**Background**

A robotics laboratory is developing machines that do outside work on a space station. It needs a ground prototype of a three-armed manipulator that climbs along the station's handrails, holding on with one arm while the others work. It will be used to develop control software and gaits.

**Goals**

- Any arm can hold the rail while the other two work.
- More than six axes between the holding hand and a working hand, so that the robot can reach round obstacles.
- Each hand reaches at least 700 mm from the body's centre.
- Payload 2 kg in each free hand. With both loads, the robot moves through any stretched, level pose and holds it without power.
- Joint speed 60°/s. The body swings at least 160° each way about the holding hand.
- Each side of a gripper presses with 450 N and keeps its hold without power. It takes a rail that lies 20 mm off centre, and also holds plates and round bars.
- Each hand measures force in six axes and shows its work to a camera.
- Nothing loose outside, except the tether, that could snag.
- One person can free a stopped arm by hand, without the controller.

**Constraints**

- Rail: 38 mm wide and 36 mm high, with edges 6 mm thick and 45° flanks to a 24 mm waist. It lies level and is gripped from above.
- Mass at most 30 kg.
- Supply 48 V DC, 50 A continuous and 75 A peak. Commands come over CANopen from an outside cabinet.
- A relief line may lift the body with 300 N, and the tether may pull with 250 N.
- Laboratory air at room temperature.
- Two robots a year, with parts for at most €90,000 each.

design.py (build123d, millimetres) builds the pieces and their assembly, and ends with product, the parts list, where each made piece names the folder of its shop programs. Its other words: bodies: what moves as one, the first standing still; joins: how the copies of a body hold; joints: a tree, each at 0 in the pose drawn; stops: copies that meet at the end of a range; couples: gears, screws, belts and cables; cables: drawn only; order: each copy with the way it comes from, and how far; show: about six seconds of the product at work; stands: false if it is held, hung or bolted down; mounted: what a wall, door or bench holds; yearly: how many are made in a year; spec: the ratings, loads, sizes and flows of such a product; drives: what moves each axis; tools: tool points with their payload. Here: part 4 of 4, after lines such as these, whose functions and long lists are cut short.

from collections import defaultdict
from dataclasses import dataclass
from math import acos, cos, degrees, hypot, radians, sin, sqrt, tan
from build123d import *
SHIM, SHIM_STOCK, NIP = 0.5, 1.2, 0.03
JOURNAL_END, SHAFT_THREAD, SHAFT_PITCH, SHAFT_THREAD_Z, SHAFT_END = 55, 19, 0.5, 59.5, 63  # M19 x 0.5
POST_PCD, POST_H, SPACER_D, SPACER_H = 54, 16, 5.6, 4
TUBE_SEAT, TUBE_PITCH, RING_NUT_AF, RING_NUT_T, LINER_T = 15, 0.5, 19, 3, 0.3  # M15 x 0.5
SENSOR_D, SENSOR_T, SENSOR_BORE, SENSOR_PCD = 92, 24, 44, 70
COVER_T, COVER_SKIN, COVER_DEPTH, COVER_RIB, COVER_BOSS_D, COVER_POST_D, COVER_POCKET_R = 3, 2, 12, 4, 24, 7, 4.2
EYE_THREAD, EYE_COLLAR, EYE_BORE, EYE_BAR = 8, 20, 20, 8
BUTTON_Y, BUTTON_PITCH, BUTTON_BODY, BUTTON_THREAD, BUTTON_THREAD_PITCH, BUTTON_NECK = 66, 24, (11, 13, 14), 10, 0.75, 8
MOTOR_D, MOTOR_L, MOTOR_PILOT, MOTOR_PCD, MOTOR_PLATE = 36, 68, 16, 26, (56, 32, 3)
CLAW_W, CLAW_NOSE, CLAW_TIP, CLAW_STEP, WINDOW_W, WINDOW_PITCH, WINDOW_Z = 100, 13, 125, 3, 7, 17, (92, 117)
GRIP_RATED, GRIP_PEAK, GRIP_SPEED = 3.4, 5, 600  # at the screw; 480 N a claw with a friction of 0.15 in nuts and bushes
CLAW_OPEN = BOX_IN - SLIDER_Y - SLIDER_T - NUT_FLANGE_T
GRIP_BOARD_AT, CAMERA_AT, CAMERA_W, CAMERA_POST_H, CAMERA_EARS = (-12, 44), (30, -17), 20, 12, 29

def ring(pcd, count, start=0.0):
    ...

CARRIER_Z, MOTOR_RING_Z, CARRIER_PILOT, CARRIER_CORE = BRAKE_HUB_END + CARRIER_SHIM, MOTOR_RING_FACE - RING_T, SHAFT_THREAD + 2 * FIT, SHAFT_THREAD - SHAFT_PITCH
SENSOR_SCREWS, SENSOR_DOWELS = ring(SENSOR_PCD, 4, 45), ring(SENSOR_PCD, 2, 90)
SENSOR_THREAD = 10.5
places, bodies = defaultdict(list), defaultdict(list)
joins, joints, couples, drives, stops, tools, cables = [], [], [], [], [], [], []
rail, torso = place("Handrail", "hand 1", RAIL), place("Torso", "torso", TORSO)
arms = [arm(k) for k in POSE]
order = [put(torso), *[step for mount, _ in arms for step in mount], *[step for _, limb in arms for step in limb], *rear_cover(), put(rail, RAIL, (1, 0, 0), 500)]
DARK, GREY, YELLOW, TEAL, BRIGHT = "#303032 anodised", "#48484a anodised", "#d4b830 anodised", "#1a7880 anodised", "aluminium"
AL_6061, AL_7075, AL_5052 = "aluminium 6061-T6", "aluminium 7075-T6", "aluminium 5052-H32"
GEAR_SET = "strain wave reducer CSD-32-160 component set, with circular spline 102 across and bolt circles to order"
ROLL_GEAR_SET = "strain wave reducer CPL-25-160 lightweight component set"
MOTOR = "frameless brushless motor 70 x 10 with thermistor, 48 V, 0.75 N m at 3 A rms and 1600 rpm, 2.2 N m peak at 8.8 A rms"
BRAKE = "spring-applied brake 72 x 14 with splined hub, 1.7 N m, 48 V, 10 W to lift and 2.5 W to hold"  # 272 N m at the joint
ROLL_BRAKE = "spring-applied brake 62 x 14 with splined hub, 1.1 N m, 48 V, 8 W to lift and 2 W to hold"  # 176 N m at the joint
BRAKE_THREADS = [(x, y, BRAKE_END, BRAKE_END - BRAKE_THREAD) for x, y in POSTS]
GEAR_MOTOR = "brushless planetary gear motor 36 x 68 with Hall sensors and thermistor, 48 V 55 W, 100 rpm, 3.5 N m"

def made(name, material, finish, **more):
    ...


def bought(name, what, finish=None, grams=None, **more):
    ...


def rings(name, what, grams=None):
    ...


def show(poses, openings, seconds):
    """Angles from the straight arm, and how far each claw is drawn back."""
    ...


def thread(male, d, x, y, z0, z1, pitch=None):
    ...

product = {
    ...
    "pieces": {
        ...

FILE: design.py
        **made("Ring carrier", AL_7075, BRIGHT, threads=[thread(False, SHAFT_THREAD, 0, 0, SHAFT_THREAD_Z, MOTOR_RING_Z, SHAFT_PITCH)]),
        **made("Encoder tube", AL_6061, BRIGHT),
        **made("Roll encoder tube", AL_6061, BRIGHT),
        **made("Driver board", "FR4", "green plastic"),
        **made("Power board", "FR4", "green plastic"),
        **made("Gripper base", AL_6061, YELLOW),
        **made("Side plate", AL_6061, YELLOW),
        **made("Gear end plate", AL_6061, YELLOW),
        **made("Far end plate", AL_6061, YELLOW),
        **made("Motor plate", AL_6061, YELLOW),
        **made("Tie bar", AL_7075, BRIGHT),
        **made("Rod bridge", AL_7075, YELLOW),
        **made("Lead hood", AL_6061, DARK),
        **made("Lead screw", AL_7075, GREY),
        **made("Right nut", "phosphor bronze", "bronze"),
        **made("Left nut", "phosphor bronze", "bronze"),
        **made("Slider", AL_6061, YELLOW),
        **made("Claw", AL_7075, YELLOW),
        **made("Spur gear", "steel C45", "#404044 phosphate"),
        **made("Handrail", "aluminium 6063-T6", BRIGHT),
        **bought("Circular spline", GEAR_SET, "blackened steel", 185),
        **bought("Flexspline", GEAR_SET, "steel", 75),
        **bought("Wave generator", GEAR_SET, "steel", 160),
        **bought("Roll circular spline", ROLL_GEAR_SET, "blackened steel", 125),
        **bought("Roll flexspline", ROLL_GEAR_SET, "steel", 45),
        **bought("Roll wave generator", ROLL_GEAR_SET, "steel", 70),
        **bought("Stator", MOTOR, "copper", 150),
        **bought("Rotor", MOTOR, "steel", 60),
        **bought("Brake", BRAKE, "blackened steel", 235, threads=[thread(False, 3, *hole) for hole in BRAKE_THREADS]),
        **bought("Brake disc", BRAKE, "steel", 25),
        **bought("Roll brake", ROLL_BRAKE, "blackened steel", 165, threads=[thread(False, 3, *hole) for hole in BRAKE_THREADS]),
        **bought("Roll brake disc", ROLL_BRAKE, "steel", 19),
        **bought("Motor encoder ring", "magnetic nonius ring 20 x 34.5 x 2, two tracks of 32 and 31 pole pairs, on a steel carrier", "black plastic", 7),
        **bought("Output encoder ring", "magnetic nonius ring 15 x 34.5 x 2, two tracks of 32 and 31 pole pairs, on a steel carrier", "black plastic", 9),
        **bought("Force sensor", "six-axis force and torque sensor 92 x 24, hollow, 48 V, CAN", BRIGHT, 330,
                 threads=[thread(False, 5, x, y, *span) for x, y in SENSOR_SCREWS for span in ((0, -SENSOR_THREAD), (-SENSOR_T, SENSOR_THREAD - SENSOR_T))]),
        **bought("Camera", "USB camera module 20 x 20 with M12 lens and JST SH header, 5 V", "black plastic", 25),
        **bought("Gear motor", GEAR_MOTOR, "steel", 230, threads=[thread(False, 3, x, y, 0, -7) for x, y in ring(MOTOR_PCD, 4, 45)]),
        **bought("Gear motor shaft", GEAR_MOTOR, "steel", 12),
        **bought("Inlet", "circular power and signal connector with square flange, 2 + 12 poles and earthed shell, 48 V 70 A", "nickel", 55),
        **bought("Tether eye", "ring bolt M8, rated 300 kg in any direction", "zinc steel", 55, threads=[thread(True, EYE_THREAD, 0, 0, 0, -COVER_DEPTH)]),
        **bought("Release button", "momentary panel push button, changeover, 48 V 1 A", "black plastic", 5, threads=[thread(True, BUTTON_THREAD, 0, 0, BUTTON_NECK, 0, BUTTON_THREAD_PITCH)]),
        **bought("Button nut", "ISO4035 M10x0.75"),
        **bought("USB coupler", "screened in-line coupler for two JST SH plugs of 5 poles, with adhesive base", "black plastic", 0.8),
        **bought("USB hub", "USB 2.0 hub module 36 x 36, three ports on JST SH headers, 5 V", "green plastic", 8),
        **bought("Encoder nut", "aluminium panel nut M15 x 0.5", BRIGHT, 1, threads=[thread(False, TUBE_SEAT, 0, 0, 0, RING_NUT_T, TUBE_PITCH)]),
        **bought("Encoder shim", "shim ring DIN 988 15 x 21 x 0.5", "steel", 0.7),
        **bought("Carrier shim", "shim ring DIN 988 19 x 26 x 1", "steel", 1.9),  # chosen between 0.4 and 1.6, in steps of 0.05
        **bought("Preload shim", f"laminated stainless shim ring 80 x 84 x {SHIM_STOCK}, peeled to fit", "steel", 2),
        **bought("Idle shim", f"laminated stainless shim ring 92 x 96 x {SHIM_STOCK}, peeled to fit", "steel", 2.3),
        **bought("Grommet", "rubber grommet 13 x 17", "black rubber", 1, material="rubber"),
        **bought("Elbow bush", "nylon cable bush 13.5 x 16 x 20, flanged", "black plastic", 1.4, material="PA6"),
        **bought("Wrist bush", "nylon cable bush 13.5 x 16 x 15, flanged", "black plastic", 1, material="PA6"),
        **bought("Sensor lead bush", "oval nylon cable bush, flanged, for a slot 7 x 14, opening 5 x 12", "black plastic", 0.3, material="PA6"),
        **bought("Harness liner", "nylon sleeving 12.3 x 0.3, 96.5 long", "white plastic", 1.2, material="PA6"),
        **bought("Seal", "ORING 81x1.5"),
        **rings("Main bearing", "thin-section four-point ball bearing 80 x 96 x 8, sealed", 110),
        **rings("Roll bearing", "crossed roller bearing RA8008 80 x 96 x 8, sealed, preloaded", 110),
        **rings("Front bearing", "ball bearing 6705-2RS 25 x 32 x 4", 7),
        **rings("Rear bearing", "ball bearing 6704-2RS 20 x 27 x 4", 6),
        **rings("Screw bearing", "BEARING 6900"),
        **bought("Harness socket", "AMASS XT30PW-M keyed header, 2 poles, 15 A and 30 A peak", "yellow plastic", 1.5),
        **bought("Harness plug", "AMASS XT30U-F keyed plug, 2 poles, 15 A and 30 A peak", "yellow plastic", 1),
        **bought("Signal socket", "Molex PicoBlade 53047-0610 keyed header, 6 poles, 1 A each", "white plastic", 0.2),
        **bought("Signal plug", "Molex PicoBlade 51021-0600 keyed plug, 6 poles, 1 A each", "white plastic", 0.2),
        **bought("Motor socket", "Molex Pico-Lock 205338-0006 keyed header, 6 poles, 5 A each", "black plastic", 0.4),
        **bought("Motor plug", "Molex Pico-Lock 205341-0206 keyed plug, 6 poles, 5 A each", "black plastic", 0.3),
        **bought("Brake socket", "Molex Pico-Lock 205338-0002 keyed header, 2 poles", "black plastic", 0.2),
        **bought("Brake plug", "Molex Pico-Lock 205341-0202 keyed plug, 2 poles", "black plastic", 0.1),
        **bought("Hall socket", "JST BM06B-GHS keyed header, 6 poles", "white plastic", 0.2),
        **bought("Hall plug", "JST GHR-06V-S keyed plug, 6 poles", "white plastic", 0.2),
        **bought("Supply socket", "AMASS XT90PB-M keyed header, 2 poles, 45 A and 90 A peak", "yellow plastic", 7),
        **bought("Supply plug", "AMASS XT90-F keyed plug, 2 poles, 45 A and 90 A peak", "yellow plastic", 8),
        **bought("Control socket", "JST B7B-PH-K keyed header, 7 poles", "white plastic", 0.4),
        **bought("Control plug", "JST PHR-7 keyed plug, 7 poles", "white plastic", 0.4),
        **bought("Release socket", "JST B5B-XH-A keyed header, 5 poles, 3 A each", "white plastic", 0.5),
        **bought("Release plug", "JST XHP-5 keyed plug, 5 poles, 3 A each", "white plastic", 0.5),
        **bought("USB plug", "JST SHR-05V-S keyed plug, 5 poles", "white plastic", 0.1),
        **bought("Guide rod", "through-hardened and ground shaft 10 h6 x 173.5, 100Cr6", "steel", 107),
        **bought("Guide bush", "PTFE-lined wrapped bush 10 x 12 x 15", "bronze", 4),
        **bought("Key", "parallel key DIN 6885 A 2 x 2 x 10", "steel", 0.3),
        **bought("Board spacer", "tinned brass solder spacer 3.2 x 5.6 x 4", "nickel", 0.6, material="brass C360"),

        **bought("Standoff M3x16", "aluminium hex standoff M3 x 16, male-female", BRIGHT, 1, threads=[thread(True, 3, 0, 0, 0, -6), thread(False, 3, 0, 0, POST_H, POST_H - 7)]),
        **bought("Standoff M3x12", "aluminium hex standoff M3 x 12, male-female", BRIGHT, 1, threads=[thread(True, 3, 0, 0, 0, -5), thread(False, 3, 0, 0, CAMERA_POST_H, CAMERA_POST_H - 7)]),
        **bought("Dowel 3x10", "ISO2338 3x10"),
        **bought("Dowel 4x10", "ISO2338 4x10"),
        **bought("Dowel 4x16", "ISO2338 4x16"),
        **bought("Cap screw M3x8", "ISO4762 M3x8"),
        **bought("Cap screw M3x10", "ISO4762 M3x10"),
        **bought("Cap screw M3x12", "ISO4762 M3x12"),
        **bought("Cap screw M3x16", "ISO4762 M3x16"),
        **bought("Cap screw M4x25", "ISO4762 M4x25"),
        **bought("Cap screw M5x12", "ISO4762 M5x12"),
        **bought("Cap screw M5x14", "ISO4762 M5x14"),
        **bought("Cap screw M5x20", "ISO4762 M5x20"),
        **bought("Cap screw M6x12", "ISO4762 M6x12"),
        **bought("Countersunk screw M3x8", "ISO10642 M3x8"),
        **bought("Countersunk screw M3x10", "ISO10642 M3x10"),
        **bought("Countersunk screw M3x12", "ISO10642 M3x12"),
        **bought("Button screw M3x6", "ISO7380 M3x6"),
        **bought("Button screw M3x10", "ISO7380 M3x10"),
        **bought("Button screw M4x16", "ISO7380 M4x16"),
        **bought("Set screw M4x5", "ISO4026 M4x5"),
    },
    "bodies": dict(bodies),
    "joins": joins,
    "joints": joints,
    "couples": couples,
    "stops": stops,
    "drives": drives,
    "tools": tools,
    # 48 V, 41 A and 66 A peak: from the controller's cabinet, whose shunt regulator takes what the motors give back, by the inlet and two 10 mm2 leads to J4 of the power board.
    # ARM, 12.6 A and 21 A peak for each arm: a 20 A fuse, a soft-start switch, and two 1.5 mm2 cores on XT30 plugs from board to board, J1 in and J2 out.
    # SAFE, 48 V, 0.8 A an arm: through two force-guided relays in series, one on each channel of the stop button, with their state read back, then a diode and a 1 A fuse an arm.
    #   A stop takes away both SAFE (gate supplies, brake coils) and ARM (bridges, the brakes' series switch Q2); the loss of either takes the torque off and closes the brakes.
    #   It also ties the arms' SAFE wires to minus, so that a short from LOGIC blows LOGIC's fuse.
    # LOGIC, 48 V, 0.3 A an arm behind a 1 A fuse, stays on in a stop: controllers, encoders, force sensor.
    # FREE, 48 V, 0.8 A: in a stop, an arm's button held together with the consent button lifts that arm's four brakes by Q3, with the drives dead and no controller.
    #   At rest the button ties FREE to minus. If the supply is lost, a 48 V battery is plugged into the inlet. The arm, or the torso, is held up first.
    # SAFE, FREE, the CANopen pair and LOGIC share the grey lead, J6 in and J7 out; in the plugs LOGIC's only neighbour is the minus pole.
    # Minus is earthed in the cabinet alone. The frame is earthed by the inlet's shell and carries no current: the boards' screw pads are insulated from minus.
    # Joint motor, 3 A rms and 8.8 at peak torque (5.9 in a roll joint): half bridges Q11 to Q16 behind a 10 A fuse, red lead to J3 with two poles a phase; its thermistor by the thin grey lead to J5.
    #   The controller holds an arm's draw from ARM to 21 A. Brake, 0.21 A (0.17 in a roll joint) to lift and half to hold: Q1 behind a 0.5 A fuse, blue lead to J4.
    # 5 V, 0.3 A and 3.3 V, 0.1 A: made from LOGIC on each driver board. The encoder rings are read by U4 above the board and U5 below it, and have no lead.
    # Gripper: gear motor, 1.2 A and 2 A peak, red lead to J3, its Hall sensors and thermistor by the blue lead to J5; force sensor by the grey lead to J7.
    # Camera, 5 V from the cabinet: a screened USB lead with a ground of its own, plugged at the camera, at the coupler in the long link and at the hub in the torso.
    "cables": cables,
    "order": order,
    "stands": False,
    "mounted": [rail],
    "show": [
        show({1: (60, -25, -20, 60), 2: (-45, 45, 20, -45), 3: (30, 60, 60, -45)}, {2: 10, 3: 10}, 1.5),
        show({1: (60, 0, -15, 180), 2: (-60, 0, 0, 0), 3: (-10, -30, -40, 75)}, {3: 24}, 2.2),
        show({1: (60, 0, 0, 180), 3: (35, 0, 0, 45)}, {3: 29}, 0.8),
        show({3: (70, 30, 50, 0)}, {2: 0, 3: 19}, 1.5)],
    "spec": {"grams": 34700, "volts": 48,
             "work": [{"drive": "gripper 2 screw", "by": "motor", "out": "gripper 2 far claw", "travel": CLAW_NOSE + CLAW_OPEN, "newtons": 450, "rated": 1000 * GRIP_RATED}]},
}
